To the robot project team: kick-off

The national post is tendering for robots for its supply depots. It needs a latent jacking mobile robot: one that drives under a standing rack, raises it and carries it to the packers. We will build 300 a year.

The racks exist. Their legs leave a clear square of 1,100 mm. Two rails run underneath, 313 mm above the floor, with a free lane 80 mm wide between them. In that lane are two locating sockets, 44 mm in bore and 444 mm apart, with their mouths 335 mm above the floor. A code plate lies midway between them, and further plates mark the floor.

A loaded rack weighs up to 500 kg. Its centre of mass may be 50 mm off the middle and 1 m up. The lift is 60 mm, within 5 s, and must leave 25 mm under the rack's feet. The load must stay up without power. The rack must keep its heading while the robot turns beneath it, and must also turn a quarter in 4 s. Laden, the robot does at least 1.2 m/s and pulls away at 0.5 m/s².

Floors are dry, level concrete with 5 mm steps at the joints. Unladen robots also take a 5 % ramp to the workshop. Charging bays are 700 mm wide. Their 48 V, 30 A docks have three contacts, 44 mm apart and 97 mm above the floor. We need four hours' work between charges.

People walk in the same aisles, so ISO 3691-4 applies. IP20 is enough. The depots' own technicians do the repairs: the battery must come out with the top left in place, and their hoist lifts 220 kg.

We are a sheet-metal and welding shop with a small machine shop. A complete chassis can visit the large mill only once, and the volume will not carry steel moulds for large pieces.

# The design

**What the racks and the floor ask**

The load is 500 × 9.81 = 4,905 N. With about 47 kg of deck and carriage, the lift raises 5.4 kN. I allow 190 kg for the robot, so 690 kg rolls. At a rolling resistance of 0.02, pulling away takes 690 × 0.5 + 135 = 480 N.

Height is tightest. I put the load faces 285 mm above the floor, 28 under the rails. Raised 60, they stand at 345 and lift the rack 32.

Locating pins could be short enough to pass under the rails. With 8 mm to spare they would stand 20 above the load faces, but the socket mouths lie 335 − 313 = 22 above the rails' underside, so they would never enter. The pins therefore stand 42 high and travel in the free lane, 8 under the sockets. Raised, they enter 20. The price is that the robot can enter and leave only along the lane.

**Keeping weight on the drive wheels**

Two drive wheels at mid-length let the body spin on the spot, with casters at the four corners. Six wheels on a rigid frame would lose contact at a 5 mm step. Sprung drive wheels fail differently: to carry 46 % of 690 kg they need 3.1 kN, but the empty robot weighs only 1.9 kN and would rise off its casters.

So each side has a rocker with one drive wheel and one rear caster, and a cross beam carries the front casters. The frame rests on three pivots. These are 25 mm C45 pins in bronze bushes, and the load shares itself out without springs.

The rocker pivots lie 130 mm behind the deck's centre. With the load 50 mm back, they hold 4,905 × 0.08 = 392 N m against rearing, while pulling away asks 500 × 0.5 × 0.927 = 232 N m. With the load 50 mm forward, the drive wheels still get 39 % of it, 1.9 kN, so 480 N needs a friction of about 0.25.

A 750 W servo gives 2.4 N m, and a 20:1 wheel reducer with taper roller bearings makes that 43 N m at each 200 mm wheel. Pulling away takes 24. At 150 rpm the robot does 1.57 m/s. The hubs are sand-cast iron with polyurethane moulded on.

**Raising 5.4 kN level, with a clear centre**

The cameras need the middle, one looking down and one up. A scissor lift with 400 mm arms, starting 60 mm high, would need a pull of 5.4 / tan 8.6° = 36 kN. Three screws round the centre carry the load directly.

They are Tr 20 × 4. Their 4° lead angle, against about 7° of friction, locks them, so neither belt nor brake holds the load. With the load 50 mm off, one screw takes up to 2.8 kN. At 36 % efficiency all three need 5,400 × 0.004 / (2π × 0.36) = 9.5 N m. A 400 W servo through 12:1 gives 13.7, and the gearbox is rated for 40.

Three motors would have to stay in step or rack the carriage. One toothed belt keeps the screws together. It pulls 9.5 / 0.033 = 290 N of its permitted 620. Three 25 mm posts in ball bushes take the side loads.

**Turning under a still rack**

A four-point ball slewing ring of 270 mm bore sits between carriage and deck and leaves the camera's view open. A 20-tooth pinion on its 160 teeth, behind a 30:1 gearbox, gives 240:1 and about 250 N m. A 500 kg rack 1.2 m square has 120 kg m², so reaching 45°/s in 1 s takes 94 N m. The pinion shaft then sees 12 of its 55 N m.

The deck is 10 mm plate, held to the ring by eight M6 screws. At 8 kN each and a friction of 0.12 they hold 8 × 8,000 × 0.12 × 0.18 = 1,380 N m, against a drive peak of 400. Dowels only locate: each plate has one round hole and one radial slot, because the dowels' pitch varies.

The deck is a rounded square in a matching recess, so it lowers only at quarter turns. A guard round the gear rises with the carriage and leaves a 5 mm gap to the shell.

**A frame that visits the mill once**

The frame is laser-cut S235, welded: a 6 mm base, 10 mm cheeks and a 10 mm bed. One bed carries all six lift stations, so their seats are cut in a single set-up after welding. The carriage is 20 mm aluminium plate, to save moving mass.

**The skin**

A welded steel cover would need many bends and seams to follow the rounded corners. I vacuum form the shell from 8 mm ABS, which needs only a light tool. It asks for draft, broad shoulders and rounded rims, and leaves about 3.5 mm of wall. Small moulds pay for the 1,200 lamp lenses and 2,400 rim clips a year.

**Stopping for people**

A 270° scanner watches ahead. Switch edges wrap both ends, and two stop buttons stand at opposite corners. A safety relay first ramps the drives down; 1.5 s later it removes their torque and closes the brakes. The robot reverses only to dock, at 0.1 m/s, because nothing scans behind it.

**Power and cables**

A 48 V, 40 Ah lithium iron phosphate pack feeds four servo drives through a 60 A fuse, an isolator and two contactors. The drives' logic stays live through a stop, so the encoders keep counting.

The carriage's cables hang in a U of 42 mm radius that rolls as it rises. No cable crosses the turning joint, since neither camera turns. The shell's leads end in one plug that mates as the shell comes down.

**Build order and service**

Weld, coat and machine the frame. Hang the three arms, and fit the casters from below. Add screws, posts, carriage and slewing ring, then the belt through a hatch in the base. Electrics, skirts, shell and deck follow.

The battery goes in last, from behind. Four screws free the rear hatch and two the gate behind it. With the shell off, four holes in the cheeks take hoist slings; the complete robot hangs from two M8 eye bolts in place of the locating pins, under a spreader bar.

**Check against the brief**

- 500 kg raised 60 mm: met. Travel takes 4 s at 15 mm/s, plus short ramps, within 5 s.
- Feet 25 mm clear: met at 32, or 27 with the rubber pads squashed flat.
- Load stays up without power: met by the screws.
- Rails, sockets and lane: met, with 28 mm under the rails, 8 under the sockets and 20 on each side of the pins.
- Turning inside 1,100 mm: met; the body sweeps 992.
- Heading kept, quarter turn in 4 s: met at about 3 s.
- 1.2 m/s: met at 1.57. Pulling away at 0.5 m/s²: met with 24 of 43 N m.
- 5 mm steps: to be tested. From rest I estimate a friction of 0.44 at the treads with the load centred. With it 50 mm forward they need more, which has to be worked out and may call for larger front casters.
- 5 % ramp, unladen: met. It turns a rocker 0.05 × 370 / 500 = 0.037 rad, or 2.1° of 2.5°.
- 700 mm bays: met at 601. Dock contacts: met by three pads 44 mm apart, 97 above the floor.
- Four hours' work: to be tested. The pack gives 1.7 kWh before it sleeps, or 430 W on average.
- ISO 3691-4: missed at the wheels, where the switch edges leave a gap. The scanner drawn has no safety rating; detecting people asks for performance level d, so a rated one must replace it. The rest is to be tested.
- IP20: missed. A 12.5 mm ball passes the 25 mm under the skirts, and the underside is open at the wheels and the camera; these, the gap behind the scanner and those round the service panels need guards.
- Battery out with the top in place: met, 198 mm wide in a 208 mm opening.
- 220 kg hoist: met at an estimated 190 kg.

Weak spots:
- At its stop, a rocker brings the wheel motor within 1.3 mm of the lift belt. The buffer's squash is still to be worked out; if it uses up the gap, the rocker's stop hole must shrink.
- A jam can pull the belt with 680 N for a moment, above its continuous 620. The lift drive's limit must drop from 18 A to 16, which gives 600 N.
- The 32 mm under the feet suits level floors only, so laden robots stay off the ramp.

The worst, which I don't accept: the switch edges end 98 mm ahead of the axle and 98 behind it, and in the 196 mm between, the robot can press on a foot or leg without stopping. Before release the edges must run on across the wheels on both sides, which makes the body 604 mm wide. Two things have to be worked out: a skirt that takes the push without touching the wheel 6 mm behind it, and a shell rim that is cut back above the edges, where only 5 mm is left under each side disc. The model doesn't have this change yet: its edges still leave the gap.

design.py (build123d, millimetres) builds the pieces and their assembly, and ends with product, the parts list, where each made piece names the folder of its shop programs. Its other words: bodies: what moves as one, the first standing still; joins: how the copies of a body hold; joints: a tree, each at 0 in the pose drawn; stops: copies that meet at the end of a range; couples: gears, screws, belts and cables; rolls: how it runs on the floor; cables: drawn only; order: each copy with the way it comes from, and how far; show: about six seconds of the product at work; along: threaded on before the wire is fixed; carries: the load of its use; yearly: how many are made in a year; spec: the ratings, loads, sizes and flows of such a product; drives: what moves each axis; tools: tool points with their payload; unit: two parts of one bought reducer or screw. Part 1 of 5:

FILE: design.py
"""Latent jacking mobile robot for 500 kg: two drive wheels on rockers, a 60 mm screw lift and a turning deck. The front is -y."""

import functools
import math
from collections import namedtuple
from itertools import accumulate, pairwise

from build123d import *

# Shell
HALF_W, HALF_L = 298, 476  # at the rim
CORNER, CORNER_R = (120, 304), 165  # centre and radius of the corners in plan; sides and ends are bowed between them
RIM_Z, NOTCH_Z, TOP_Z = 42, 52, 278
DRAFT = 1.5  # of the upright walls
WALL = 3.5  # the mean of what forming leaves of an 8 mm sheet
SIDE_SHOULDER = 36
END_SHOULDER, END_SHOULDER_Z = 220, 204
RECESS_HALF, RECESS_R, RECESS_Z, RECESS_DRAFT = 258, 146, 264, 20
RIM_R, FLOOR_R = 8, 8  # where the sheet turns into the recess and the wells
OPENING_GAP = 5  # between the recess's floor and the ring guard, too narrow for a finger
SLOT_Z, SLOT_H, SLOT_END = 172, 40, -105
TRIM_Z, TRIM_H, TRIM_T = 172, 15, 2
CARRIER_H, CARRIER_T, CARRIER_FOOT = 30, 2, (60, 28)
DISC_Z, DISC_D, DISC_T = 150, 186, 6
RING_R, RING_W, RING_T = 86, 8, 3
RING_LEDS, RING_SLOTS = 120, 12  # 4.5 apart and 5 behind the face of the opal lens, so the ring lights evenly
RING_CHANNEL, RING_SLOT, RING_BRIDGE = 6, 5, (2, 1.5)  # the lamps stand in an open channel; between its slots it has bridges, low enough for the light to pass over
LAMP_Z, LAMP_H, LAMP_ENDS, LAMP_ANGLE = 118, 24, (178, 346), 42  # the window's tips: x on the end, y on the side
LENS_R, LENS_T = 162.8, 2.5
LAMP_BOARD, LAMP_BOARD_X, LAMP_BOSS = (100, 20), 146, 44
STOPS, STOP_WELL, STOP_Z = [(124, -372), (-124, 372)], 46, 249
BUTTONS, BUTTON_WELL, BUTTON_Z = [(-131, -366), (-71, -366)], 36, 260
PANEL_HOLE = 22.3  # for 22 mm operators to IEC 60947-5-1
CHARGE_WINDOW, CHARGE_Z = (130, 36), 97
SERVICE_AT, SERVICE_WINDOW = (154, 430, 195), (72, 50, 12)  # two panels behind slots in the tail
TAIL_HALF, TAIL_Y, TAIL_R, TAIL_SEAM = 104, 420, 3, 1.5  # the service hatch's opening, through which the battery slides out
TAIL_SCREWS, TAIL_SPOT, TAIL_LAND = [(s * x, z) for x, z in ((94, 86), (66, 158)) for s in (1, -1)], 9, 2.5  # the hatch is spot faced on both sides
BUMPER_END, BUMPER_OUT, BUMPER_TOP = 98, 4, 51
SKIRT_INSET, SKIRT_T, SKIRT_TOP, SKIRT_SCREW_Z = 7, 3, 66, 58
SKIRT_SCREWS_Y, SKIRT_SCREW_X = (122, 250), 86
LEAD_Y, LEAD_Z, LINK_ANGLE, LINK_X, GROMMET_D = 185, 42, 81, 92, 10  # where the bumpers' leads, and the links to the tail bumper, pass the skirts
CLIP_X, CLIP_Y, CLIP_Z, CLIP_W, CLIP_HOLE = 122, 290, 56, 30, 6  # eight clips stand the shell's rim on the skirts
REST_X, REST_Y, REST = 100, 280, (30, 28, 22)  # four rests stand its nose on the electrics tray: width, reach, height
BOND = 0.2  # the glue line round the discs and lenses in the shell
BOARD_T = 1.6

# Deck
DECK_Z, DECK_T, DECK_HALF, DECK_R = 270, 10, 256, 144
DECK_TOP = DECK_Z + DECK_T
PAD_T, PAD_RIM, PAD_GAP, WELL_R = 5, 4, 8, 151
PAD_HOLE, PAD_HOLE_D = (141, 201), 12
WINDOW_D, WINDOW_T, WINDOW_SCREW_R = 296, 5, 141.5
BEZEL_R, BEZEL_T = (134, 150), 1.5
# The pins drive in along a free lane between the rack's rails. With rails 313 and sockets 335 above the floor, they enter 20 and the rack's feet rise 32, enough for a level floor
PIN_Y, PIN_D, PIN_H, PIN_SEAT, PIN_TURN = 222, 40, 47, 2, 250
PIN_BEVEL, PIN_TIP = (6, 7), (19, 3)  # the bevel's width and height; the tip's diameter and height
PIN_SCREW_Z = 35  # the screws end flush with the deck's underside, so it lowers at every quarter turn

# Frame
CLEARANCE, BASE_T = 25, 6
BASE_TOP = CLEARANCE + BASE_T
PLATE, SHEET = 10, 3
VIEW_HOLE, BED_SLOT = 90, (50, 70)  # for the floor camera
HATCH, HATCH_GAP, HATCH_BOLTS = 37, 1, [(-85, -140), (50, -70), (85, 85), (-85, 85)]  # the base is open this far round the pulleys' axes, with the lift drive drawn to the end of its slots
TUBE, TUBE_WALL, TUBES_Y = 30, 3, (-235, 134)
BED_Z = BASE_TOP + TUBE
BED_TOP = BED_Z + PLATE
SPOT, BLOCK_SPOT, FOOT_SPOT = 0.5, (76, 76, 11), 62  # spot faces, cut level after welding
SEAT_Z = BED_TOP - SPOT
BED_EDGE, BED_WAIST, FRONT_BED_Y, REAR_BED_Y = 46, 35, -250, 198  # the wheel motors lie in the bed's two notches
CHEEK_X, CHEEK_TOP, CHEEK_ARCH = 198, 192, 72  # the ring guard stays 4 above them
CHEEK_OUT = CHEEK_X + PLATE
SLINGS, SLING_D = [(-125, 120), (195, 105)], 50  # four holes in the cheeks take the slings of a hoist
BULKHEAD_Y, BULKHEAD_HALF, BULKHEAD_TOP = -317, 102, 140
CASTER_WELL = 150  # the base is closed round each caster
BAR_ANGLE, BAR_SWEEP, BAR_SCREWS = 44, 62, 44  # degrees about a corner's centre: a rolled bar on the base's rim backs the skirt and the bumper there
SHELL_SCREW_X, SHELL_SCREWS_Y, BRACKET_T, BRACKET_SLOT, BRACKET_ARCH = 234, (-110, 0, 110), 5, 4, 78
BRACKET_PAD_H, BRACKET_SCREWS_Y = 18, (-110, -55, 55, 110)
BRACKET_SCREW_Z = CHEEK_TOP - BRACKET_PAD_H / 2
BRACKET_X, BRACKET_HALF = CHEEK_OUT + BASE_T, SHELL_SCREWS_Y[-1] + 14
DUCT, DUCT_Z, CROSS_DUCT = (40, 180, 25), 225, (15, 180, 30)

# Running gear
WHEEL_D, WHEEL_W, WHEEL_X, TREAD_T = 200, 50, 232, 8
WHEEL_WEB, WHEEL_PILOT, WHEEL_BOLT_R = (35, 43), 32, 25
AXLE_Z = WHEEL_D / 2
ARM_T, ARM_GAP = 15, 5
# The drive wheels bear 49 % of the laden weight (46 % in reverse): from rest, a 5 mm edge asks a friction of 0.44, and 0.6 mounts 7 mm.
PIVOT_Y, PIVOT_Z, PIVOT_D, PIVOT_BOLT_R = 130, 105, 25, 19.5
BOSS_D, BOSS_SPIGOT, BOSS_L, BOSS_PLAY = 48, 40, 40, 0.15
BUSH_D, BUSH_L, BUSH_FLANGE = 32, 20, (39, 3.5)
PIVOT_L = ARM_GAP + BOSS_L + BUSH_FLANGE[1] + 0.7  # the journal leaves 0.7 of end float
ROCKER_STOP, BEAM_STOP, STOP_BUSH_D = (120, 2.5), (85, 3), 30  # the buffer's distance from the pivot, and the degrees that it allows each way
SPACER_D, SPACER_L, SPACER_FLANGE, SPACER_HOLE = 24, ARM_GAP + ARM_T, (28, 5), 10.2
CASTER, CASTER_H, CASTER_D, CASTER_TRAIL = (182, 345), 105, 75, 25  # a swivelling wheel stays 8 from the frame, and 5 at the stops
CASTER_PLATE, CASTER_BOLTS = (65, 95), (45, 73)
WHEEL_RATIO, REDUCER_PILOT, REDUCER_BOLT_R, REDUCER_MOTOR = 20, 90, 54, -26
# Servo motors: square, length, pilot, bolt circle, screw, shaft, shaft length
BIG_MOTOR, SMALL_MOTOR = (80, 148, 70, 90, 6, 19, 35), (60, 125, 50, 70, 5, 14, 30)
BIG_INPUT, SMALL_INPUT = (30, 40.9), (22, 34)  # the reducers' input hubs: diameter, length
# Right-angle gearboxes: diameter, pilot, bolt radius, collar's length, shaft, shaft's tip, and the place of the motor's flange
Gearbox = namedtuple("Gearbox", "size pilot bolt_r collar shaft tip motor")
LIFT_GEAR, TURN_GEAR = Gearbox(60, 40, 26, 13, 14, 43, (45, 0, -55)), Gearbox(70, 52, 31, 8, 16, 35, (50, 0, -67))

# Lift
STROKE, OVERRUN, LIFT_RATIO, STATION_R = 60, 2, 12, 160  # a hard stop lies beyond each end
LEAD = 4  # Tr 20 x 4 to DIN 103: its lead angle of 4 degrees locks, so the load stays up without belt or brake
BLOCK, BLOCK_H, BLOCK_SPIGOT, BLOCK_BOLTS, CAP_T = 70, 29.5, 40, 54, 6
BEARING_BORE, BEARING_D, BEARING_W = 15, 35, 11  # 7202 B
COLLAR, SCREW_RELIEF = (22, 6), (15.5, 6)  # diameter and length: the bearings ask for an abutment of 19.2, and the thread runs out at its root
SHOULDER_Z = SEAT_Z + BLOCK_H
NUT_Z, NUT_L, NUT_D, NUT_FLANGE, NUT_FLANGE_D, NUT_BOLT_R = 116, 44, 32, 12, 55, 22.5  # flange nut Tr 20 x 4
POST_D, POST_L, FOOT_T, FOOT_H, FOOT_SPIGOT, FOOT_BOLT_R = 25, 142, 8.5, 27.5, 30, 24.5
GUIDE_D, GUIDE_L, GUIDE_FLANGE, SLEEVE_D, SLEEVE_BOLT_R = 40, 59, 8, 62, 25.5  # ball bush LMF25
SEAL_D, SEAL_DEPTH, LIFT_STOP_D = 34, 1.2, 37  # the lift's hard stops bear on the bush's steel, outside the recesses of its end seals
GUIDE_Z, POST_TOP = SEAT_Z + FOOT_H + OVERRUN, SEAT_Z + FOOT_T + POST_L
STOP_DISC_T, END_WASHER_D, END_WASHER_T = 6, 22, 4
CARRIAGE_Z, CARRIAGE_T, CARRIAGE_R, CARRIAGE_BORE = 212, 20, 205, 125
CARRIAGE_TOP = CARRIAGE_Z + CARRIAGE_T
PULLEY_Z, PULLEY_L, PULLEY_FLANGE_D, PULLEY_TEETH = 30, 38, 70, 26
BELT_PITCH, BELT_W, BELT_PLAY = 8, 20, 0.5  # HTD 8M; the wheel motors stay 1.3 above the belt at the rockers' stops
BELT_BACK, BELT_LAND, BELT_TOOTH = 1.55, 0.69, 3.2  # outside and inside the pitch line, and a tooth's height
LIFT_DRIVE = (-152, -157.3)  # takes up a belt of 1152; the drive pulley has 6.7 teeth in mesh, and each screw, for a third of the pull, 4.4 or more
MOUNT_SCREWS, MOUNT_SLOT = [(23, 34), (-23, 34), (-23, -34)], 6
MOUNT_BACK = 44  # from the lift drive's axis: the mount clears the guide foot with the belt fully slack
TENSION_AT = (-10, -48)  # the draw screw's hole, from the lift drive's axis
SENSOR_Y, LIMIT_TIP_Y, FLAG_Z = -106, -121.5, 7
FLAG_HEAD, LIMIT_SLOT = 10, 6  # a limit sensor switches as the edge of the flag screw's head reaches its axis, and is set in a slot
LIMIT_THREAD, HOME_THREAD = 42, 52
HOME_AT, HOME_TIP_Z, HOME_HOLE = (192, -100), DECK_Z - 2, 16  # the home sensor finds a hole in the deck, under a pad

# Turntable
MODULE, RING_TEETH, PINION_TEETH, TURN_RATIO, TURN_ANGLE = 2.5, 160, 20, 30, -45
TEETH_Z, TEETH_W = 238, 22
TURN_SINK = 12  # the gearbox is let into the carriage, which brings the teeth within 25 of its face
GUARD_Z, GUARD_T, GUARD_H, GUARD_SEAM = 198, 2, 70, 80  # at the lift's upper stop its lower edge is still under the shell's opening
LID_R = 230  # the pinion's lid reaches in this far, 26 under the deck's flats
GUARD_ANGLES, GUARD_SCREW_Y, GUARD_THREAD, GUARD_LAND, GUARD_RELIEF = (60, 120, 180, 240), -60, 10, 16, 1
SLEW_BORE, SLEW_RACE, SLEW_H, SLEW_INNER_R, SLEW_OUTER_R = 135, 163, 32, 147, 180
DECK_HOLE, DECK_BORE = 7, (11, 6.5)  # for M6: ISO 273 coarse
DOWEL_L, DOWEL_SEAT, DOWEL_DEPTH = 16, 5.98, 10  # two dowels are pressed home in each race of the slewing ring
DOWEL_HOLE, DOWEL_SLOT = 6.02, (8, 6.05)  # carriage and deck take one in a hole and the other in a radial slot, which leaves their pitch free
DOWEL_OUT = DOWEL_L - DOWEL_DEPTH
DOWEL_ROOM = DOWEL_OUT + 1  # the depth of the carriage's hole and slot

# Battery bay and electrics
BATTERY, BATTERY_Y, BATTERY_PLAY, STRAP_Y, CRADLE_T = (198, 214, 205), 318, 1, 285, 4
BATTERY_BACK = BATTERY_Y + BATTERY[1] / 2  # its plug, both main fuses and its grip are on this face
BATTERY_PLUG, BATTERY_PLUG_AT, GRIP_Z = (56, 24, 28), (-44, 208), 140
FOAM, FOAM_FITTED = (180, 30, 3), 2
GATE_Y, GATE_HALF, GATE_TOP, GATE_BOLTS, GATE_POST = BATTERY_BACK + FOAM_FITTED, 101, 166, [(79, 447), (-79, 447)], 38
GATE_BACK = GATE_Y + SHEET
SHELF_Z = 160  # top of the cradle's wings
HEAT_T, FOOT = 6, 2  # under the drives: the heat plate, and their own feet
DRIVES_X, DRIVE_Y, DRIVE, DRIVE_EARS = (-146, -176, -206, -236), 280, (28, 100, 70), 112
BUSBARS_Z, BUSBAR_W = (18, 38), 12  # above a drive's underside
TERMINAL_X, TERMINAL_OUT = 9, 10  # the DC terminals stand off the drive's case
HOOD_ROOM, HOOD_BOLTS = 10, [(-162, 359), (-205, 359)]
LUG_T, LUG_REACH, LUG_TUBE = 1.5, 10, 12
FUSES_X, FUSES_Z, FUSE_BOLTS = 46, (208, 182), 60  # main, charging
CONTACTORS, CONTACTOR_BOLTS = [(168, 302), (168, 244)], 54
SERVICE_W, SERVICE_FOOT_Y, HOLDER_D = 70, 404, 16
SERVICE_HOLES = [(-12, 0), (22, -12), (22, 12)]  # one of 22 mm, two of 16
CHARGE_BLOCK, CHARGE_PAD, CHARGE_PAD_T, CHARGE_PADS_X = (130, 30, 60), (30, 54), 5, (44, 0, -44)  # plus, pilot, minus
CHARGE_TAB, CHARGE_LUG = 18, 37  # a pad stands on above its block, with the lug on its back
SCANNER_Y, SCANNER_Z, SCANNER_BOLTS = -425, 114, 40
SCAN_TRAY_Z, SCAN_WALL_H, THIN = 146, 42, 2
VEE, WALL_L, WALL_FLANGE, WALL_MID, WALL_SCREWS = 418, 330, 20, 152, 220  # the scan walls stand on |x| - y = VEE, for a view of 270 degrees
TRAY_Z = SCAN_TRAY_Z + THIN + SCAN_WALL_H
TRAY_TOP = TRAY_Z + SHEET
TRAY_POSTS = [(255, -220), (-255, -220), (75, -432), (-75, -432)]
RAIL_AT, RAIL_L, RAIL_HOLES = (-158, -285), 124, [(-50, 0), (12, 0)]
CONTROLLER_AT, CONTROLLER, CONTROLLER_EARS = (198, -297), (96, 90, 38), 104
CONTROLLER_PLUGS, CONTROLLER_REAR_PLUGS, ANTENNA_X = (-36, -18, 0, 18), (22, 39), 28
DRAWER_AT, DRAWER, DRAWER_BOLTS, DRAWER_POST = (-56, -236), (40, 16), 52, 30  # the shell's one plug, which mates as the shell comes down
BOARD_AT, BOARD, STANDOFF = (22, -372), (150, 90), 8
SOCKETS = {  # on the interface board: x, y, poles, turn
    "supply": (-66, 20, 2, 90), "safety relay": (-66, -10, 11, 90), "controller": (66, 0, 16, 90),
    "shell": (-36, 38, 14, 0), "lower limit": (-2, 38, 3, 0), "upper limit": (14, 38, 3, 0), "home": (30, 38, 3, 0), "rear bumper": (48, 38, 4, 0),
    "speaker": (-48, -38, 2, 0), "front bumper": (-22, -38, 4, 0), "scanner": (16, -38, 6, 0),
}
SPEAKER_AT, SPEAKER_BOLTS = (-190, -372), 42
CAMERAS_Z, CAMERA, CAMERA_BOLTS = (118, 172), (50, 50, 45), 30

# Cable holders
SMALL_CLIP, LARGE_CLIP, P_CLIP_W, P_CLIP_T, P_CLIP_BEND, P_CLIP_HOLE = 13, 18, 12, 1.4, 1, 5.3
P_CLIP_REACH, P_CLIP_LEGS = 8, 2 * P_CLIP_T + 0.2  # the screw stands this far beside the bundle, and its head this high
CABLE_POST = 95  # the looms on these posts stay under the carriage and its guard
LOOM_Z = BED_TOP + CABLE_POST + P_CLIP_T
LEFT_LOOM, RIGHT_LOOM = [(62, 95), (-25, 95), (-85, 172)], [(-68, 76), (-118, 152)]  # from the motors toward the drives
LIFT_LOOM, SENSOR_LOOM, TRAY_CLIP_AT = [(-80, -100), (-66, -50)], [(-48, -88), (-48, -150)], (-42, -250)
# The carriage's cables hang in a U that rolls up as it rises: 6 diameters in radius, with a stroke to spare in the fixed leg
LOOP_X, LOOP_Y, LOOP_R, LOOP_Z = 72, -104, 42, 127
LOOP_BRACKET_W, LOOP_CLIPS_Z = 30, (LOOP_Z + 7, LOOP_Z + STROKE + 9)  # on the carriage, on the bed
LOOM_CLIP, LOOM_EYE = (23, 14, 1.5), (17, 5)  # the adhesive clips: base, and the eye for four leads side by side

UP = (Align.CENTER, Align.CENTER, Align.MIN)
DOWN = (Align.CENTER, Align.CENTER, Align.MAX)
FLIP = Rot(180, 0, 0)
CLEAR = {3: 3.4, 4: 4.5, 5: 5.5, 6: 6.6, 8: 9, 10: 11}  # ISO 273 medium
SUNK = {4: 9, 5: 11.2, 6: 13.5, 8: 18}


def polar(r, angle, about=(0, 0)):
    return about[0] + r * math.cos(math.radians(angle)), about[1] + r * math.sin(math.radians(angle))


def around(r, count, start=0, about=(0, 0)):
    return [polar(r, start + 360 * k / count, about) for k in range(count)]


def square(dx, dy, about=(0, 0)):
    """The corners of a bolt pattern; two points where one side is 0."""
    return sorted({(about[0] + i * dx / 2, about[1] + j * dy / 2) for i in (-1, 1) for j in (-1, 1)})


def frame(origin, z_dir, x_dir):
    return Plane(origin, x_dir, z_dir).location


def at(points, z, turn=Rot()):
    return [Pos(x, y, z) * turn for x, y in points]


def on(frames, z, points=((0, 0),), turn=Rot()):
    """The same places in each of several frames."""
    return [f * place for f in frames for place in at(points, z, turn)]


SCREWS, POSTS = around(STATION_R, 3, -90), around(STATION_R, 3, 90)
TURN_DRIVE = polar(MODULE * (RING_TEETH + PINION_TEETH) / 2, TURN_ANGLE)
PULLEYS = [*SCREWS, LIFT_DRIVE]  # as the belt meets them, anticlockwise
GUARD_SPOTS = [frame((*p, CARRIAGE_Z + CARRIAGE_T / 2), (*polar(1, a), 0), (0, 0, 1)) for p, a in (  # on the carriage's edge, facing outward
        *((polar(CARRIAGE_R, a), a) for a in GUARD_ANGLES), ((CARRIAGE_R, GUARD_SCREW_Y), 0), *((p, 270) for p in square(30, 0, (GUARD_SEAM, -CARRIAGE_R))))]
NUT_BOLTS = around(NUT_BOLT_R, 6)
SLEEVE_BOLTS = around(SLEEVE_BOLT_R, 4, 45)
STATIONS = [Rot(0, 0, a) * Pos(STATION_R, 0) for a in (-90, 30, 150, 90, 210, 330)]  # three screws, then three posts
NUTS = [s * Rot(0, 0, 90) for s in STATIONS[:3]]  # the flag's hole in each sleeve faces inward
CARRIAGE_BOLTS = [tuple((s * Pos(p)).position)[:2] for s in STATIONS for p in SLEEVE_BOLTS]
INNER_BOLTS = around(SLEW_INNER_R, 12, 15)
OUTER_BOLTS = around(SLEW_OUTER_R, 8, 22.5)  # between the pads, so that the deck comes off with the pads on it
INNER_DOWELS, OUTER_DOWELS = around(SLEW_INNER_R, 2), around(SLEW_OUTER_R, 2)
MOUNT_BOLTS = [(LIFT_DRIVE[0] + x, LIFT_DRIVE[1] + y) for x, y in MOUNT_SCREWS]
SENSOR_BOLTS, CAMERA_FOOT_BOLTS, SCANNER_FOOT_BOLTS = square(28, 0, (0, SENSOR_Y + 22)), square(36, 0, (0, 66)), square(48, 0, (0, -378))
CHARGE_BOLTS = square(44, 44, (0, CHARGE_Z))
STRAP_BOLTS = square(BATTERY[0] + 36, 0, (0, STRAP_Y))
DRIVE_BOLTS = [p for x in DRIVES_X for p in square(0, DRIVE_EARS, (x, DRIVE_Y))]
POWER_BOLTS = [p for c in CONTACTORS for p in square(CONTACTOR_BOLTS, 0, c)]
FUSE_SCREWS = [p for z in FUSES_Z for p in square(FUSE_BOLTS, 0, (FUSES_X, z))]
SERVICE_FOOT_BOLTS = square(30, 0, (0, SERVICE_FOOT_Y))
SERVICE_BOLTS = [(s * SERVICE_AT[0] + x, y) for s in (1, -1) for x, y in SERVICE_FOOT_BOLTS]
SCAN_WALLS = [Pos(s * WALL_MID, WALL_MID - VEE) * Rot(0, 0, s * 45) for s in (1, -1)]
WALL_BOLTS = [tuple((w * Pos(p)).position)[:2] for w in SCAN_WALLS for p in square(WALL_SCREWS, 0, (0, 12))]
RAIL_BOLTS = [(RAIL_AT[0] + x, RAIL_AT[1] + y) for x, y in RAIL_HOLES]
BOARD_HOLES = square(140, 80) + square(0, 52)
BOARD_POSTS = [(BOARD_AT[0] + x, BOARD_AT[1] + y) for x, y in BOARD_HOLES]
SHELL_BOLTS = [(s * SHELL_SCREW_X, y) for s in (1, -1) for y in SHELL_SCREWS_Y]
DRAWER_SCREWS = square(DRAWER_BOLTS, 0, DRAWER_AT)


def clip_on(loom, leg, along, d):
    """A P-clip on a post, so far along one leg of a loom: y runs with the loom, and the screw is to its right."""
    a, b = Vector(loom[leg]), Vector(loom[leg + 1])
    way = (b - a).normalized()
    return frame(a + way * along + Vector(0, 0, LOOM_Z + d / 2), (0, 0, 1), (way.Y, -way.X, 0))


def clip_seat(clip, d):
    """Where a P-clip's screw enters what it stands on."""
    return clip * Pos(d / 2 + P_CLIP_REACH, 0, -d / 2 - P_CLIP_T)


LARGE_CLIPS = [clip_on(LEFT_LOOM, 0, 37, LARGE_CLIP), clip_on(LEFT_LOOM, 1, 65, LARGE_CLIP), clip_on(RIGHT_LOOM, 0, 45, LARGE_CLIP)]
SMALL_CLIPS = [  # two on posts; under the electrics tray; at the loop's moving and fixed ends
    clip_on(LIFT_LOOM[::-1], 0, 25, SMALL_CLIP), clip_on(SENSOR_LOOM, 0, 30, SMALL_CLIP),
    Pos(*TRAY_CLIP_AT, TRAY_Z - P_CLIP_T - SMALL_CLIP / 2) * FLIP,
    frame((LOOP_X, LOOP_Y - LOOP_R, LOOP_CLIPS_Z[0]), (-1, 0, 0), (0, -1, 0)), frame((LOOP_X, LOOP_Y + LOOP_R, LOOP_CLIPS_Z[1]), (0, -1, 0), (1, 0, 0)),
]
CLIP_SEATS = [clip_seat(clip, LARGE_CLIP) for clip in LARGE_CLIPS] + [clip_seat(clip, SMALL_CLIP) for clip in SMALL_CLIPS]
CABLE_POSTS = [tuple(seat.position)[:2] for seat in CLIP_SEATS[:5]]
TRAY_SEAT, HANGER_SEAT, STAND_SEAT = (seat.position for seat in CLIP_SEATS[5:])
HANGER_BOLTS = square(0, 14, (HANGER_SEAT.X - 18, HANGER_SEAT.Y + 6))
STAND_BOLTS = square(0, 14, (STAND_SEAT.X + 1, STAND_SEAT.Y - 21))


def punch(points, d):
    """Round holes in the sketch in hand."""
    with Locations(*points):
        Circle(d / 2, mode=Mode.SUBTRACT)


def bore(points, d, z, depth, plane=Plane.XY):
    """Holes in the part in hand, from z downward along the plane's normal."""
    with Locations(*(plane.location * Pos(x, y, z) for x, y in points)):
        Cylinder(d / 2, depth, align=DOWN, mode=Mode.SUBTRACT)


def countersink(points, d, z, turn=Rot()):
    """Holes in the part in hand for countersunk screws to ISO 10642."""
    with Locations(*at(points, z, turn)):
        CounterSinkHole(CLEAR[d] / 2, SUNK[d] / 2, counter_sink_angle=90)


def turned(*points):
    """The half section of a round piece about z, from (radius, z) points."""
    with BuildSketch(Plane.XZ) as section:
        Polygon(*points, align=None)
    return section.sketch


def rounded(points, radius):
    """A polygon with its corners rounded."""
    with BuildSketch() as outline:
        Polygon(*points, align=None)
        fillet(outline.vertices(), radius)
    return outline.sketch


def folded(plane, t, *points):
    """The section of a bent sheet, from the corners of its middle line; the inside radius is one thickness."""
    with BuildSketch(plane) as section:
        with BuildLine():
            FilletPolyline(*points, radius=1.5 * t)
        trace(line_width=t)
    return section.sketch


def gear(teeth, backlash):
    """An involute spur gear of 20 degrees, with a tooth on x."""
    pitch, pressure = MODULE * teeth / 2, math.radians(20)
    base, root, tip = pitch * math.cos(pressure), pitch - 1.25 * MODULE, pitch + MODULE

    def half(r):
        a = math.acos(min(base / r, 1))
        return math.degrees((math.pi * MODULE - 2 * backlash) / (4 * pitch) + math.tan(pressure) - pressure - math.tan(a) + a)

    foot, step = max(base, root), 360 / teeth
    with BuildSketch() as outline:
        with BuildLine():
            for a in (k * step for k in range(teeth)):
                for side in (-1, 1):
                    ThreePointArc(*(polar(r, a + side * half(r)) for r in (foot, (foot + tip) / 2, tip)))
                    if root < foot:
                        Line(polar(root, a + side * half(foot)), polar(foot, a + side * half(foot)))
                CenterArc((0, 0), tip, a - half(tip), 2 * half(tip))
                CenterArc((0, 0), root, a + half(foot), step - 2 * half(foot))
        make_face()
    return outline.sketch


# ---------------------------------------------------------------- shell and what shows on it


def plan_arcs(inset=0):
    """Side, corner and end of a quarter of the plan: centre, radius, first and last angle."""
    side_sag, end_sag = HALF_W - CORNER_R - CORNER[0], HALF_L - CORNER_R - CORNER[1]
    side, end = (CORNER[1] ** 2 + side_sag**2) / (2 * side_sag), (CORNER[0] ** 2 + end_sag**2) / (2 * end_sag)
    a, b, r = math.degrees(math.asin(CORNER[1] / side)), math.degrees(math.acos(CORNER[0] / end)), CORNER_R - inset
    return [((HALF_W - CORNER_R - side, 0), side + r, 0, a), (CORNER, r, a, b), ((0, HALF_L - CORNER_R - end), end + r, b, 90)]


def plan(inset, z=0):
    (side, side_r, _, a), (_, r, _, b), (end, end_r, _, _) = plan_arcs(inset)
    with BuildSketch(Plane.XY.offset(z)) as outline:
        with BuildLine():
            CenterArc(side, side_r, -a, 2 * a)
            mirror(CenterArc(CORNER, r, a, b - a), about=Plane.XZ)
            CenterArc(end, end_r, b, 180 - 2 * b)
            CenterArc((0, -end[1]), end_r, 180 + b, 180 - 2 * b)
            CenterArc((-side[0], 0), side_r, 180 - a, 2 * a)
            mirror(CenterArc((-CORNER[0], CORNER[1]), r, 180 - b, b - a), about=Plane.XZ)
        make_face()
    return outline.sketch


def wall_spots(inset, z, side_ys=(), corner_angles=(), end_xs=()):
    """Places round the rear half of the plan, facing outward, with y upward: the left ones, then the right ones."""
    (side, side_r, _, _), (_, corner_r, _, _), (end, end_r, _, _) = plan_arcs(inset)
    spots = [(side, side_r, math.degrees(math.asin(y / plan_arcs()[0][1]))) for y in side_ys] + [(CORNER, corner_r, a) for a in corner_angles]
    spots += [(end, end_r, math.degrees(math.acos(x / plan_arcs()[2][1]))) for x in end_xs]
    spots += [((-c[0], c[1]), r, 180 - a) for c, r, a in spots[::-1]]
    return [frame((*polar(r, a, c), z), (*polar(1, a), 0), (*polar(1, a + 90), 0)) for c, r, a in spots]


def skirt_spots(end_xs=()):
    """Where a skirt is screwed to its lugs and corner bars."""
    return wall_spots(SKIRT_INSET, SKIRT_SCREW_Z, SKIRT_SCREWS_Y, (BAR_ANGLE - BAR_SCREWS / 2, BAR_ANGLE + BAR_SCREWS / 2), end_xs)


CLIP_SPOTS = wall_spots(SKIRT_INSET, CLIP_Z, [CLIP_Y], end_xs=[CLIP_X])  # where the rim's clips catch in the skirts
LEAD_SPOT, *LINK_SPOTS, _ = wall_spots(SKIRT_INSET, LEAD_Z, [LEAD_Y], [LINK_ANGLE], [LINK_X])
# Skirt and bumper run round the front in one length, which is drawn at the rear. At the rear the middle length leaves with the battery gate
Length = namedtuple("Length", "ends screws clips leads")
FRONT_LENGTH = Length((-HALF_L, HALF_L), skirt_spots([SKIRT_SCREW_X]), CLIP_SPOTS, [LEAD_SPOT])
LEFT_LENGTH = Length((TAIL_HALF, HALF_L), skirt_spots()[:4], CLIP_SPOTS[:2], [LEAD_SPOT, LINK_SPOTS[0]])
RIGHT_LENGTH = Length((-HALF_L, -TAIL_HALF), skirt_spots()[4:], CLIP_SPOTS[2:], LINK_SPOTS[3:])
TAIL_LENGTH = Length((TAIL_SEAM - TAIL_HALF, TAIL_HALF - TAIL_SEAM), [], [], LINK_SPOTS[1:3])


def lean(z):
    return (z - RIM_Z) * math.tan(math.radians(DRAFT))


def plan_points(inset):
    return [polar(r, a + (b - a) * k / n, c) for (c, r, a, b), n in zip(plan_arcs(inset), (10, 8, 4)) for k in range(n)] + [(0, HALF_L - inset)]


def skin_section(z, inset, side, end):
    """The plan at one height, drawn in further at the sides and ends by their shoulders."""
    run = [0, *accumulate(math.dist(p, q) for p, q in pairwise(plan_points(0)))]
    scales = [(i * (1 - side / (HALF_W - inset)), j * (1 - end / (HALF_L - inset))) for i, j in ((1, 1), (-1, 1), (-1, -1), (1, -1))]
    return Wire([Edge.make_spline([Vector(i * x, j * y, z) for x, y in plan_points(inset)], [Vector(0, j, 0), Vector(-i, 0, 0)], parameters=run, scale=False) for i, j in scales])


def skin(wall, bottom):
    """Upright walls that run into round shoulders at the sides and long elliptic ones at the ends; with a wall, the room inside."""
    rise = TOP_Z - END_SHOULDER_Z
    rows = [(bottom + (END_SHOULDER_Z - bottom) * k / 10, wall) for k in range(10)]
    for t in map(math.radians, range(0, 91, 6)):
        normal = Vector(rise * math.cos(t), END_SHOULDER * math.sin(t)).normalized() * (1 - 0.08 * math.sin(2 * t))  # the sheet thins over the shoulder
        rows.append((END_SHOULDER_Z + rise * math.sin(t) - wall * normal.Y, END_SHOULDER * (1 - math.cos(t)) + wall * normal.X))
    sections = []
    for z, end in rows:
        above = max(z - TOP_Z + SIDE_SHOULDER, 0)
        side = SIDE_SHOULDER - math.sqrt(max((SIDE_SHOULDER - wall) ** 2 - above**2, 0))
        sections.append(skin_section(z, lean(z) + wall, side - wall, end - wall))
    return Solid.make_loft(sections)


def shell_form(wall=0, bottom=RIM_Z):
    """The skin with the deck's recess and the buttons' wells sunk into it."""
    wells = [(p, STOP_WELL, STOP_Z) for p in STOPS] + [(p, BUTTON_WELL, BUTTON_Z) for p in BUTTONS]
    shift, flare = wall * math.tan(math.radians(45 - RECESS_DRAFT / 2)), math.tan(math.radians(RECESS_DRAFT))
    with BuildPart() as form:
        add(skin(wall, bottom))
        with BuildPart(mode=Mode.SUBTRACT) as sunk:
            with BuildSketch(Plane.XY.offset(RECESS_Z - wall)):
                RectangleRounded(2 * (RECESS_HALF + shift), 2 * (RECESS_HALF + shift), RECESS_R + shift)
            draft(extrude(amount=30).faces().filter_by(Axis.Z, reverse=True), Plane.XY.offset(RECESS_Z - wall), -RECESS_DRAFT)
            for (x, y), d, z in wells:
                with Locations((x, y, z - wall)):
                    Cone(d / 2 + shift, d / 2 + shift + 40 * flare, 40, align=UP)
            fillet([e for f in sunk.faces().filter_by(Axis.Z) if f.center().Z < TOP_Z for e in f.edges()], FLOOR_R + 0.7 * wall)
        rims = [e for e in form.edges().filter_by(GeomType.BSPLINE) if e.bounding_box().min.Z > STOP_Z + 3 and min(abs(e.center().X), abs(e.center().Y)) > 1]
        fillet(rims, RIM_R - 0.85 * wall)
    return form.part


def slot_outline(z, height, tip, way):
    """A slot seen square on, with a round tip and its other end far out."""
    with BuildSketch() as outline:
        with Locations((tip + way * HALF_L / 2, z)):
            SlotOverall(HALF_L, height)
    return outline.sketch


def lamp_window(gap=0):
    """The window of the lamp at +x, +y, about its own middle height: cut from the side and from the end."""
    with BuildPart() as window:
        extrude(Plane.YZ * slot_outline(0, LAMP_H - 2 * gap, LAMP_ENDS[1] + gap, 1), amount=HALF_W)
        extrude(Plane.XZ * slot_outline(0, LAMP_H - 2 * gap, LAMP_ENDS[0] + gap, 1), amount=-HALF_L, mode=Mode.INTERSECT)
    return window.part


CORNERS = [Pos(0, 0, LAMP_Z) * turn for turn in (Rot(0, 0, 180), FLIP, Rot(0, 0, 0), Rot(0, 180, 0))]
LAMP_FRAME = Pos(CORNER) * Rot(0, 0, LAMP_ANGLE)


def carriage_outline(out=0):
    """Round the ring gear, with a square corner about the pinion."""
    r = CARRIAGE_R + out
    with BuildSketch() as outline:
        with BuildLine():
            CenterArc((0, 0), r, 0, 270)
            FilletPolyline((0, -r), (r, -r), (r, 0), radius=r - TURN_DRIVE[0])
        make_face()
    return outline.sketch


def make_shell():
    outside, inside, window, opening = shell_form(), shell_form(WALL, RIM_Z - 10), lamp_window(), carriage_outline(GUARD_T + OPENING_GAP)
    with BuildPart() as shell:
        add(outside)
        add(inside, mode=Mode.SUBTRACT)
        with BuildPart(mode=Mode.SUBTRACT):
            extrude(Plane.YZ * slot_outline(SLOT_Z, SLOT_H, SLOT_END, -1), amount=HALF_W, both=True)
            with Locations(*CORNERS):
                add(window)
            with BuildSketch(Plane.YZ):  # side discs, and the notches for the bumpers
                with Locations((0, DISC_Z)):
                    Circle(DISC_D / 2)
                with Locations(*((s * (BUMPER_END - 7 + HALF_L / 2), NOTCH_Z - 15) for s in (1, -1))):
                    RectangleRounded(HALF_L, 30, 7)
            extrude(amount=HALF_W + 1, both=True)
            with BuildSketch(Plane.XZ.offset(-HALF_L)):  # service panels
                with Locations(*square(2 * SERVICE_AT[0], 0, (0, SERVICE_AT[2]))):
                    RectangleRounded(*SERVICE_WINDOW)
            extrude(amount=HALF_L - TAIL_Y)
            with BuildSketch():  # service hatch
                with Locations((0, TAIL_Y + TAIL_HALF)):
                    RectangleRounded(2 * TAIL_HALF, 2 * TAIL_HALF, TAIL_R)
            extrude(amount=TOP_Z)
            with BuildSketch(Plane.XY.offset(STOP_Z - 10)):
                add(opening)
                with Locations(*STOPS, *BUTTONS):
                    Circle(PANEL_HOLE / 2)
                with Locations(*SHELL_BOLTS):
                    Circle(CLEAR[5] / 2)
                with Locations(*DRAWER_SCREWS):
                    Circle(CLEAR[4] / 2)
            extrude(amount=40)
    return shell.part


TAIL_SEAT = GATE_BACK + GATE_POST


def make_service_hatch():
    """Flush in the tail. Four screws free it, and the main fuses and the battery lie behind it."""
    outside, inside, back = skin(0, RIM_Z), skin(WALL, RIM_Z - 10), Plane.XZ.offset(-TAIL_SEAT)
    with BuildPart() as hatch:
        with Locations((0, TAIL_Y + TAIL_SEAM, NOTCH_Z)):
            Box(2 * (TAIL_HALF - TAIL_SEAM), TAIL_HALF, TOP_Z, align=(Align.CENTER, Align.MIN, Align.MIN))
        add(outside, mode=Mode.INTERSECT)
        add(inside, mode=Mode.SUBTRACT)
        with BuildSketch(back):  # for the charging contacts
            with Locations((0, CHARGE_Z)):
                SlotOverall(*CHARGE_WINDOW)
        extrude(amount=2 * WALL, both=True, mode=Mode.SUBTRACT)
        bore(TAIL_SCREWS, CLEAR[4], 0, WALL, back)
        for z in (WALL, -TAIL_LAND):
            bore(TAIL_SCREWS, TAIL_SPOT, z, WALL, back)
    return hatch.part


def trim_outline():
    """Seen from the side: a strip whose ends hook down round the slot's tips."""
    tip, r = SLOT_END - 4, SLOT_H / 2 - 4
    with BuildSketch() as outline:
        with BuildLine():
            top = Line((-HALF_L, TRIM_Z + TRIM_H), (tip - r, TRIM_Z + TRIM_H))
            nose = CenterArc((tip - r, TRIM_Z + TRIM_H - r), r, 90, -135)
            hook = RadiusArc(nose @ 1, (tip - r - 8, TRIM_Z), -16)
            Polyline(hook @ 1, (-HALF_L, TRIM_Z), top @ 0)
        make_face()
    return outline.sketch


def carrier_outline():
    """Seen from the side: each end reaches round the slot's tip, and its foot ties the band under the slot to the nose."""
    end, sill, (length, height) = SLOT_END + 4, SLOT_Z - SLOT_H / 2 - 2, CARRIER_FOOT
    with BuildSketch() as outline:
        with BuildLine():
            Polyline((end, TRIM_Z + CARRIER_H), (end, sill - height), (end - length, sill - height), (end - length, sill), (SLOT_END - 9, sill), (SLOT_END - 9, TRIM_Z - 14),
                    (SLOT_END - 24, TRIM_Z), (-HALF_L, TRIM_Z), (-HALF_L, TRIM_Z + CARRIER_H), close=True)
        make_face()
    return outline.sketch


def rolled(inset, t, side_view):
    """A strip rolled to the plan."""
    outer, inner = plan(inset), plan(inset + t)
    with BuildPart() as strip:
        extrude(outer, amount=TOP_Z)
        extrude(inner, amount=TOP_Z, mode=Mode.SUBTRACT)
        extrude(Plane.YZ * side_view, amount=HALF_W + 10, both=True, mode=Mode.INTERSECT)
    return strip.part


CARRIER_INSET = round(WALL + lean(TRIM_Z + CARRIER_H) + 0.1, 1)  # with its bond line


def make_slot_trim():
    return rolled(CARRIER_INSET - TRIM_T, TRIM_T, trim_outline())


def make_trim_carrier():
    return rolled(CARRIER_INSET, CARRIER_T, carrier_outline())


def make_nose_rest():
    """z = 0 is its back, which is bonded to the trim carrier."""
    width, reach, height = REST
    with BuildPart() as rest:
        extrude(folded(Plane.YZ, SHEET, (SHEET - height, -SHEET / 2), (SHEET / 2, -SHEET / 2), (SHEET / 2, -reach)), amount=width / 2, both=True)
    return rest.part


def make_rim_clip():
    """About its hole in the skirt, z outward. It is bonded into the shell on a jig and straddles the skirt's edge."""
    rim, seat, top, tongue = NOTCH_Z - CLIP_Z, SKIRT_TOP - CLIP_Z, 40, -SKIRT_T - 0.1
    root, back = seat + 10, [(y, SKIRT_INSET - WALL - lean(CLIP_Z + y) - 0.12) for y in (rim, top)]
    with BuildPart() as clip:
        with BuildSketch(Plane.YZ):
            Polygon(*back, (top, -0.5), (root + 3.5, -0.5), (root + 3.5, tongue - 3), (-9, tongue - 1.8), (-9, tongue - 0.4), (-6, tongue), (root, tongue), (root, -0.2),
                    (seat + 2.5, -0.2), (seat + 2.5, -2), (seat, -2), (seat, 0.1), (rim + 3, 0.1), (rim, 1.6), align=None)
        extrude(amount=CLIP_W / 2, both=True, taper=0.6)
        with Locations((0, 0, tongue - 0.1)):
            Cone(CLIP_HOLE / 2, 1.3, 1, align=UP)
    return clip.part


def skirt_outline():
    with BuildSketch() as outline:
        Polygon((0.5, CLEARANCE), (HALF_L, CLEARANCE), (HALF_L, SKIRT_TOP), (BUMPER_END + 6, SKIRT_TOP), (BUMPER_END - 8, NOTCH_Z), (0.5, NOTCH_Z), align=None)
    return outline.sketch


def keep_between(left, right):
    """Cuts the part in hand to a length between two x."""
    with Locations(((left + right) / 2, 0)):
        Box(right - left, 3 * HALF_L, TOP_Z, align=UP, mode=Mode.INTERSECT)


def skirt_length(length):
    strip = rolled(SKIRT_INSET, SKIRT_T, skirt_outline())
    with BuildPart() as skirt:
        add(strip)
        keep_between(*length.ends)
        for spot in length.screws:  # countersunk, so that the shell passes with 3 to spare
            with Locations(spot):
                CounterSinkHole(CLEAR[4] / 2, SUNK[4] / 2, 2 * SKIRT_T, 90)
        for spot, d in [(spot, CLIP_HOLE) for spot in length.clips] + [(spot, GROMMET_D) for spot in length.leads]:
            with Locations(spot):
                Cylinder(d / 2, 10, mode=Mode.SUBTRACT)
    return skirt.part


def make_skirt():
    return skirt_length(FRONT_LENGTH)


def make_left_rear_skirt():
    return skirt_length(LEFT_LENGTH)


def make_right_rear_skirt():
    return skirt_length(RIGHT_LENGTH)


def make_tail_skirt():
    return skirt_length(TAIL_LENGTH)


def make_bumper(length):
    outer, inner = plan(-BUMPER_OUT, CLEARANCE), plan(SKIRT_INSET)
    with BuildPart() as bumper:
        extrude(outer, amount=BUMPER_TOP - CLEARANCE)
        fillet(bumper.edges().group_by(Axis.Z)[0], 7)
        fillet(bumper.edges().group_by(Axis.Z)[-1], 2.5)
        extrude(inner, amount=TOP_Z, mode=Mode.SUBTRACT)
        split(bisect_by=Plane.XZ.offset(-BUMPER_END), keep=Keep.BOTTOM)
        keep_between(*length.ends)
        with Locations(*length.leads):  # its leads leave from these hollows
            Cylinder(GROMMET_D / 2 + 1.5, 5, mode=Mode.SUBTRACT)
    return bumper.part


def make_grommet():
    r, t = GROMMET_D / 2, SKIRT_T
    with BuildPart() as grommet:
        revolve(turned((2.5, 2), (r - 0.5, 2), (r + 0.7, 0), (r, 0), (r, -t), (r + 2, -t), (r + 2, -t - 2), (2.5, -t - 2)), Axis.Z)
    return grommet.part


def ring_slots():
    """The middle lines of the slots that take the lamps, as first and last angle."""
    step, end = 360 / RING_SLOTS, math.degrees((RING_SLOT + RING_BRIDGE[0]) / 2 / RING_R)
    return [(step * (k - 0.5) + end, step * (k + 0.5) - end) for k in range(RING_SLOTS)]


def make_side_disc():
    with BuildPart() as disc:
        Cylinder(DISC_D / 2 - BOND, DISC_T, align=UP)
        for width, depth in ((RING_W, RING_T), (RING_CHANNEL, DISC_T - RING_BRIDGE[1])):  # the lens's seat, the channel
            with BuildSketch(Plane.XY.offset(DISC_T)):
                Circle(RING_R + width / 2)
                Circle(RING_R - width / 2, mode=Mode.SUBTRACT)
            extrude(amount=-depth, mode=Mode.SUBTRACT)
        with BuildSketch():
            for first, last in ring_slots():
                SlotArc(Edge.make_circle(RING_R, start_angle=first, end_angle=last), RING_SLOT)
        extrude(amount=RING_BRIDGE[1], mode=Mode.SUBTRACT)
    return disc.part


def make_ring_lens():
    with BuildPart() as lens:
        with BuildSketch():
            Circle(RING_R + RING_W / 2 - 0.2)
            Circle(RING_R - RING_W / 2 + 0.2, mode=Mode.SUBTRACT)
        extrude(amount=RING_T)
    return lens.part


RING_BOARD_R, RING_PLUG_R = (68, 91), 80


def make_ring_board():
    with BuildPart() as board:
        with BuildSketch():
            Circle(RING_BOARD_R[1])
            Circle(RING_BOARD_R[0], mode=Mode.SUBTRACT)
        extrude(amount=BOARD_T)
    return board.part


def make_lamp_lens():
    """About the corner's centre, x outward. It is glued into its window from outside."""
    window = LAMP_FRAME.inverse() * lamp_window(BOND)
    with BuildPart() as lens:
        Cylinder(LENS_R, LAMP_H)
        add(window, mode=Mode.INTERSECT)
        Cylinder(LENS_R - LENS_T, LAMP_H, mode=Mode.SUBTRACT)
        with BuildPart():
            with Locations(*(Pos(LAMP_BOARD_X, y) * Rot(0, 90, 0) for y in (LAMP_BOSS, -LAMP_BOSS))):
                Cone(2.8, 3.1, 20, align=UP)
                Cone(1.25, 1.15, 8.5, align=UP, mode=Mode.SUBTRACT)
            Cylinder(LENS_R - LENS_T / 2, LAMP_H, mode=Mode.INTERSECT)
    return lens.part


def make_lamp_board():
    with BuildPart() as board:
        with BuildSketch():
            RectangleRounded(*LAMP_BOARD, 2)
            punch(square(2 * LAMP_BOSS, 0), 3.2)
        extrude(amount=BOARD_T)
    return board.part


def make_stop_body():
    with BuildPart() as body:
        revolve(turned((0, -13), (11, -13), (11, 0), (15, 0), (15, 9), (9.1, 9), (9.1, -2), (0, -2)), Axis.Z)
    return body.part


def make_stop_head():
    with BuildPart() as head:
        revolve(turned((0, 3), (9, 3), (9, 14), (14, 14), (15.5, 25), (19.5, 26.5), (19.5, 30.5), (12, 32), (0, 32.5)), Axis.Z)
        fillet(head.edges().filter_by(GeomType.CIRCLE).group_by(SortBy.RADIUS)[-1], 1.5)
    return head.part


def make_panel_nut():
    with BuildPart() as nut:
        with BuildSketch():
            RegularPolygon(12.5, 6, major_radius=False)
        extrude(amount=-4)
        revolve(turned((11, 0), (12, 0), (15, -1.5), (15, -4), (11, -4)), Axis.Z, mode=Mode.INTERSECT)  # chamfered, so that it bears on a well's flat floor only
    return nut.part


def make_stop_contacts():
    with BuildPart() as contacts:
        with Locations((0, 0, -13)):
            Box(29, 29, 6, align=DOWN)
            with GridLocations(10.3, 0, 2, 1):
                Box(10, 38, 32, align=DOWN)
    return contacts.part


def make_button_body():
    with BuildPart() as body:
        revolve(turned((0, -30), (9, -30), (9, -16), (11, -16), (11, 0), (12.5, 0), (12.5, 1.5), (11.5, 2.5), (9.1, 2.5), (9.1, -4), (0, -4)), Axis.Z)
    return body.part


def make_button_cap():
    with BuildPart() as cap:
        revolve(turned((0, -1), (9, -1), (9, 2.5), (8.5, 3), (0, 3)), Axis.Z)
    return cap.part

# ---------------------------------------------------------------- deck


def make_deck():
    with BuildPart() as deck:
        with BuildSketch():
            RectangleRounded(2 * DECK_HALF, 2 * DECK_HALF, DECK_R)
            Circle(SLEW_BORE, mode=Mode.SUBTRACT)
            punch(square(0, 2 * PIN_Y), 8)  # with the pins off, two eye bolts M8 to DIN 580 lift the deck here, or the whole robot if a spreader bar pulls them straight up
            punch([HOME_AT], HOME_HOLE)
            punch(square(2 * PAD_HOLE[0], 2 * PAD_HOLE[1]), 9)  # tooling holes
            punch(OUTER_BOLTS, DECK_HOLE)
            punch(OUTER_DOWELS[:1], DOWEL_HOLE)
            with Locations(OUTER_DOWELS[1]):
                SlotOverall(*DOWEL_SLOT, mode=Mode.SUBTRACT)
            punch(around(WINDOW_SCREW_R, 4, 45), 4)
        extrude(amount=DECK_T)
        bore(OUTER_BOLTS, DECK_BORE[0], DECK_T, DECK_BORE[1])
        bore([(0, 0)], WINDOW_D + 1, DECK_T, WINDOW_T)
        bore(square(0, 2 * PIN_Y), PIN_D, DECK_T, PIN_SEAT)
    return deck.part


def pad(angle, hole=None):
    """One of the eight sectors, centred on this direction."""
    with BuildPart() as sector:
        with BuildSketch():
            RectangleRounded(2 * (DECK_HALF - PAD_RIM), 2 * (DECK_HALF - PAD_RIM), DECK_R - PAD_RIM)
            Circle(WELL_R, mode=Mode.SUBTRACT)
            apex = polar(PAD_GAP / 2 / math.sin(math.pi / 8), angle)
            Polygon(apex, polar(400, angle - 22.5, apex), polar(400, angle + 22.5, apex), align=None, mode=Mode.INTERSECT)
            punch(OUTER_BOLTS, DECK_BORE[0])
            if hole:
                punch([hole[0]], hole[1])
        extrude(amount=PAD_T)
    return sector.part


def make_side_pad():
    return pad(0)


def make_pin_pad():
    return pad(90, ((0, PIN_Y), PIN_D + 1))


def make_front_corner_pad():
    return pad(45)


def make_rear_corner_pad():
    return pad(45, (PAD_HOLE, PAD_HOLE_D))


PIN_R, PIN_SHOULDER = PIN_D / 2 - 0.04, PIN_H - PIN_TIP[1]
PIN_NOSE = [(PIN_TIP[0] / 2, PIN_H), (PIN_TIP[0] / 2, PIN_SHOULDER), (PIN_R - PIN_BEVEL[0], PIN_SHOULDER), (PIN_R, PIN_SHOULDER - PIN_BEVEL[1])]


def make_locating_pin():
    with BuildPart() as pin:
        revolve(turned((4.5, -PIN_SEAT), (PIN_R - 0.5, -PIN_SEAT), (PIN_R, 0.5 - PIN_SEAT), *PIN_NOSE[::-1], (7, PIN_H), (7, PIN_SCREW_Z), (4.5, PIN_SCREW_Z)), Axis.Z)
        bore([(0, 12)], 5, PIN_R, 9, Plane.YZ)  # for a hook spanner
    return pin.part


def make_window():
    """Smoked; it passes the infrared of the rack camera's ring light."""
    with BuildPart() as window:
        Cylinder(WINDOW_D / 2, WINDOW_T, align=UP)
        bore(around(WINDOW_SCREW_R, 4, 45), CLEAR[4], WINDOW_T, WINDOW_T)
    return window.part


def make_window_bezel():
    """Lies on the window's rim, well under the faces of the pads."""
    with BuildPart() as bezel:
        with BuildSketch():
            Circle(BEZEL_R[1])
            Circle(BEZEL_R[0], mode=Mode.SUBTRACT)
            punch(around(WINDOW_SCREW_R, 4, 45), CLEAR[4])
        extrude(amount=BEZEL_T)
    return bezel.part


# ---------------------------------------------------------------- welded frame


def round_pulleys(r, take_up=0):
    """The outline that a band takes round the four pulleys, r from their axes, with the drive pulley drawn out by the take-up."""
    with BuildSketch() as outline:
        Polygon(*SCREWS, (LIFT_DRIVE[0], LIFT_DRIVE[1] - take_up), align=None)
        offset(amount=r)
    return outline.sketch


def make_base_plate():
    outline, hatch = plan(SKIRT_INSET + SKIRT_T + 0.5), round_pulleys(HATCH, MOUNT_SLOT / 2)
    with BuildPart() as base:
        with BuildSketch():
            add(outline)
            punch(square(2 * CASTER[0], 2 * CASTER[1]), CASTER_WELL)  # the casters go in from below, and swing here
            with GridLocations(2 * (CHEEK_X + 61), 0, 2, 1):  # reducers and wheels
                RectangleRounded(120, 2 * CHEEK_ARCH, 6, mode=Mode.SUBTRACT)
            with GridLocations(2 * (WHEEL_X + 54), 0, 2, 1):
                RectangleRounded(120, WHEEL_D, 6, mode=Mode.SUBTRACT)
            add(hatch, mode=Mode.SUBTRACT)  # the whole belt lies open from below
            punch(TRAY_POSTS + GATE_BOLTS, 6)
            punch(SCANNER_FOOT_BOLTS, 5)
        extrude(amount=BASE_T)
    return base.part


def make_belt_cover():
    """Flush in the base plate; it keeps the floor's grit from the belt."""
    outline = round_pulleys(HATCH - HATCH_GAP, MOUNT_SLOT / 2)
    with BuildPart() as cover:
        with BuildSketch():
            add(outline)
            punch([(0, 0)], VIEW_HOLE)
        extrude(amount=SHEET)
        countersink(HATCH_BOLTS, 4, 0, FLIP)
    return cover.part


def pivot_holes(x, stop):
    """In the sketch in hand: a pivot pin's seat, its three screws and its stop."""
    punch([(x, PIVOT_Z)], PIVOT_D)
    punch(around(PIVOT_BOLT_R, 3, 0, (x, PIVOT_Z)), 6)
    punch([(x + stop[0], PIVOT_Z)], 10)


def make_cheek():
    stop = PIVOT_Y + ROCKER_STOP[0]
    tail = [(stop, BASE_TOP), (stop, 55), (stop + 23, 85), (stop + 23, 135), (stop + 13, 145)]  # cut back where the caster swings
    with BuildPart() as cheek:
        with BuildSketch():
            add(rounded([(FRONT_BED_Y, BASE_TOP), *tail, (195, 145), (150, CHEEK_TOP), (-140, CHEEK_TOP), (-175, 140), (FRONT_BED_Y, 100)], 4))
            with Locations((0, AXLE_Z - 50)):
                SlotCenterToCenter(100, 2 * CHEEK_ARCH, rotation=90, mode=Mode.SUBTRACT)
            pivot_holes(PIVOT_Y, ROCKER_STOP)
            punch([(y, BRACKET_SCREW_Z) for y in BRACKET_SCREWS_Y], 6)
            punch(SLINGS, SLING_D)
        extrude(amount=PLATE)
    return cheek.part


def make_bracket_pad():
    """Sets a shell bracket out from the cheek, clear of the ring guard."""
    with BuildPart() as strip:
        with BuildSketch():
            RectangleRounded(2 * BRACKET_HALF, BRACKET_PAD_H, 3)
            punch([(y, 0) for y in BRACKET_SCREWS_Y], 7)
        extrude(amount=BASE_T)
    return strip.part


def make_cross_tube():
    with BuildPart() as tube:
        with BuildSketch(Plane.YZ):
            RectangleRounded(TUBE, TUBE, 2 * TUBE_WALL)
            RectangleRounded(TUBE - 2 * TUBE_WALL, TUBE - 2 * TUBE_WALL, TUBE_WALL, mode=Mode.SUBTRACT)
        extrude(amount=CHEEK_X, both=True)
        bore([(0, 0)], 4, TUBE / 2, 2 * TUBE_WALL, Plane.XZ)  # vent
    return tube.part
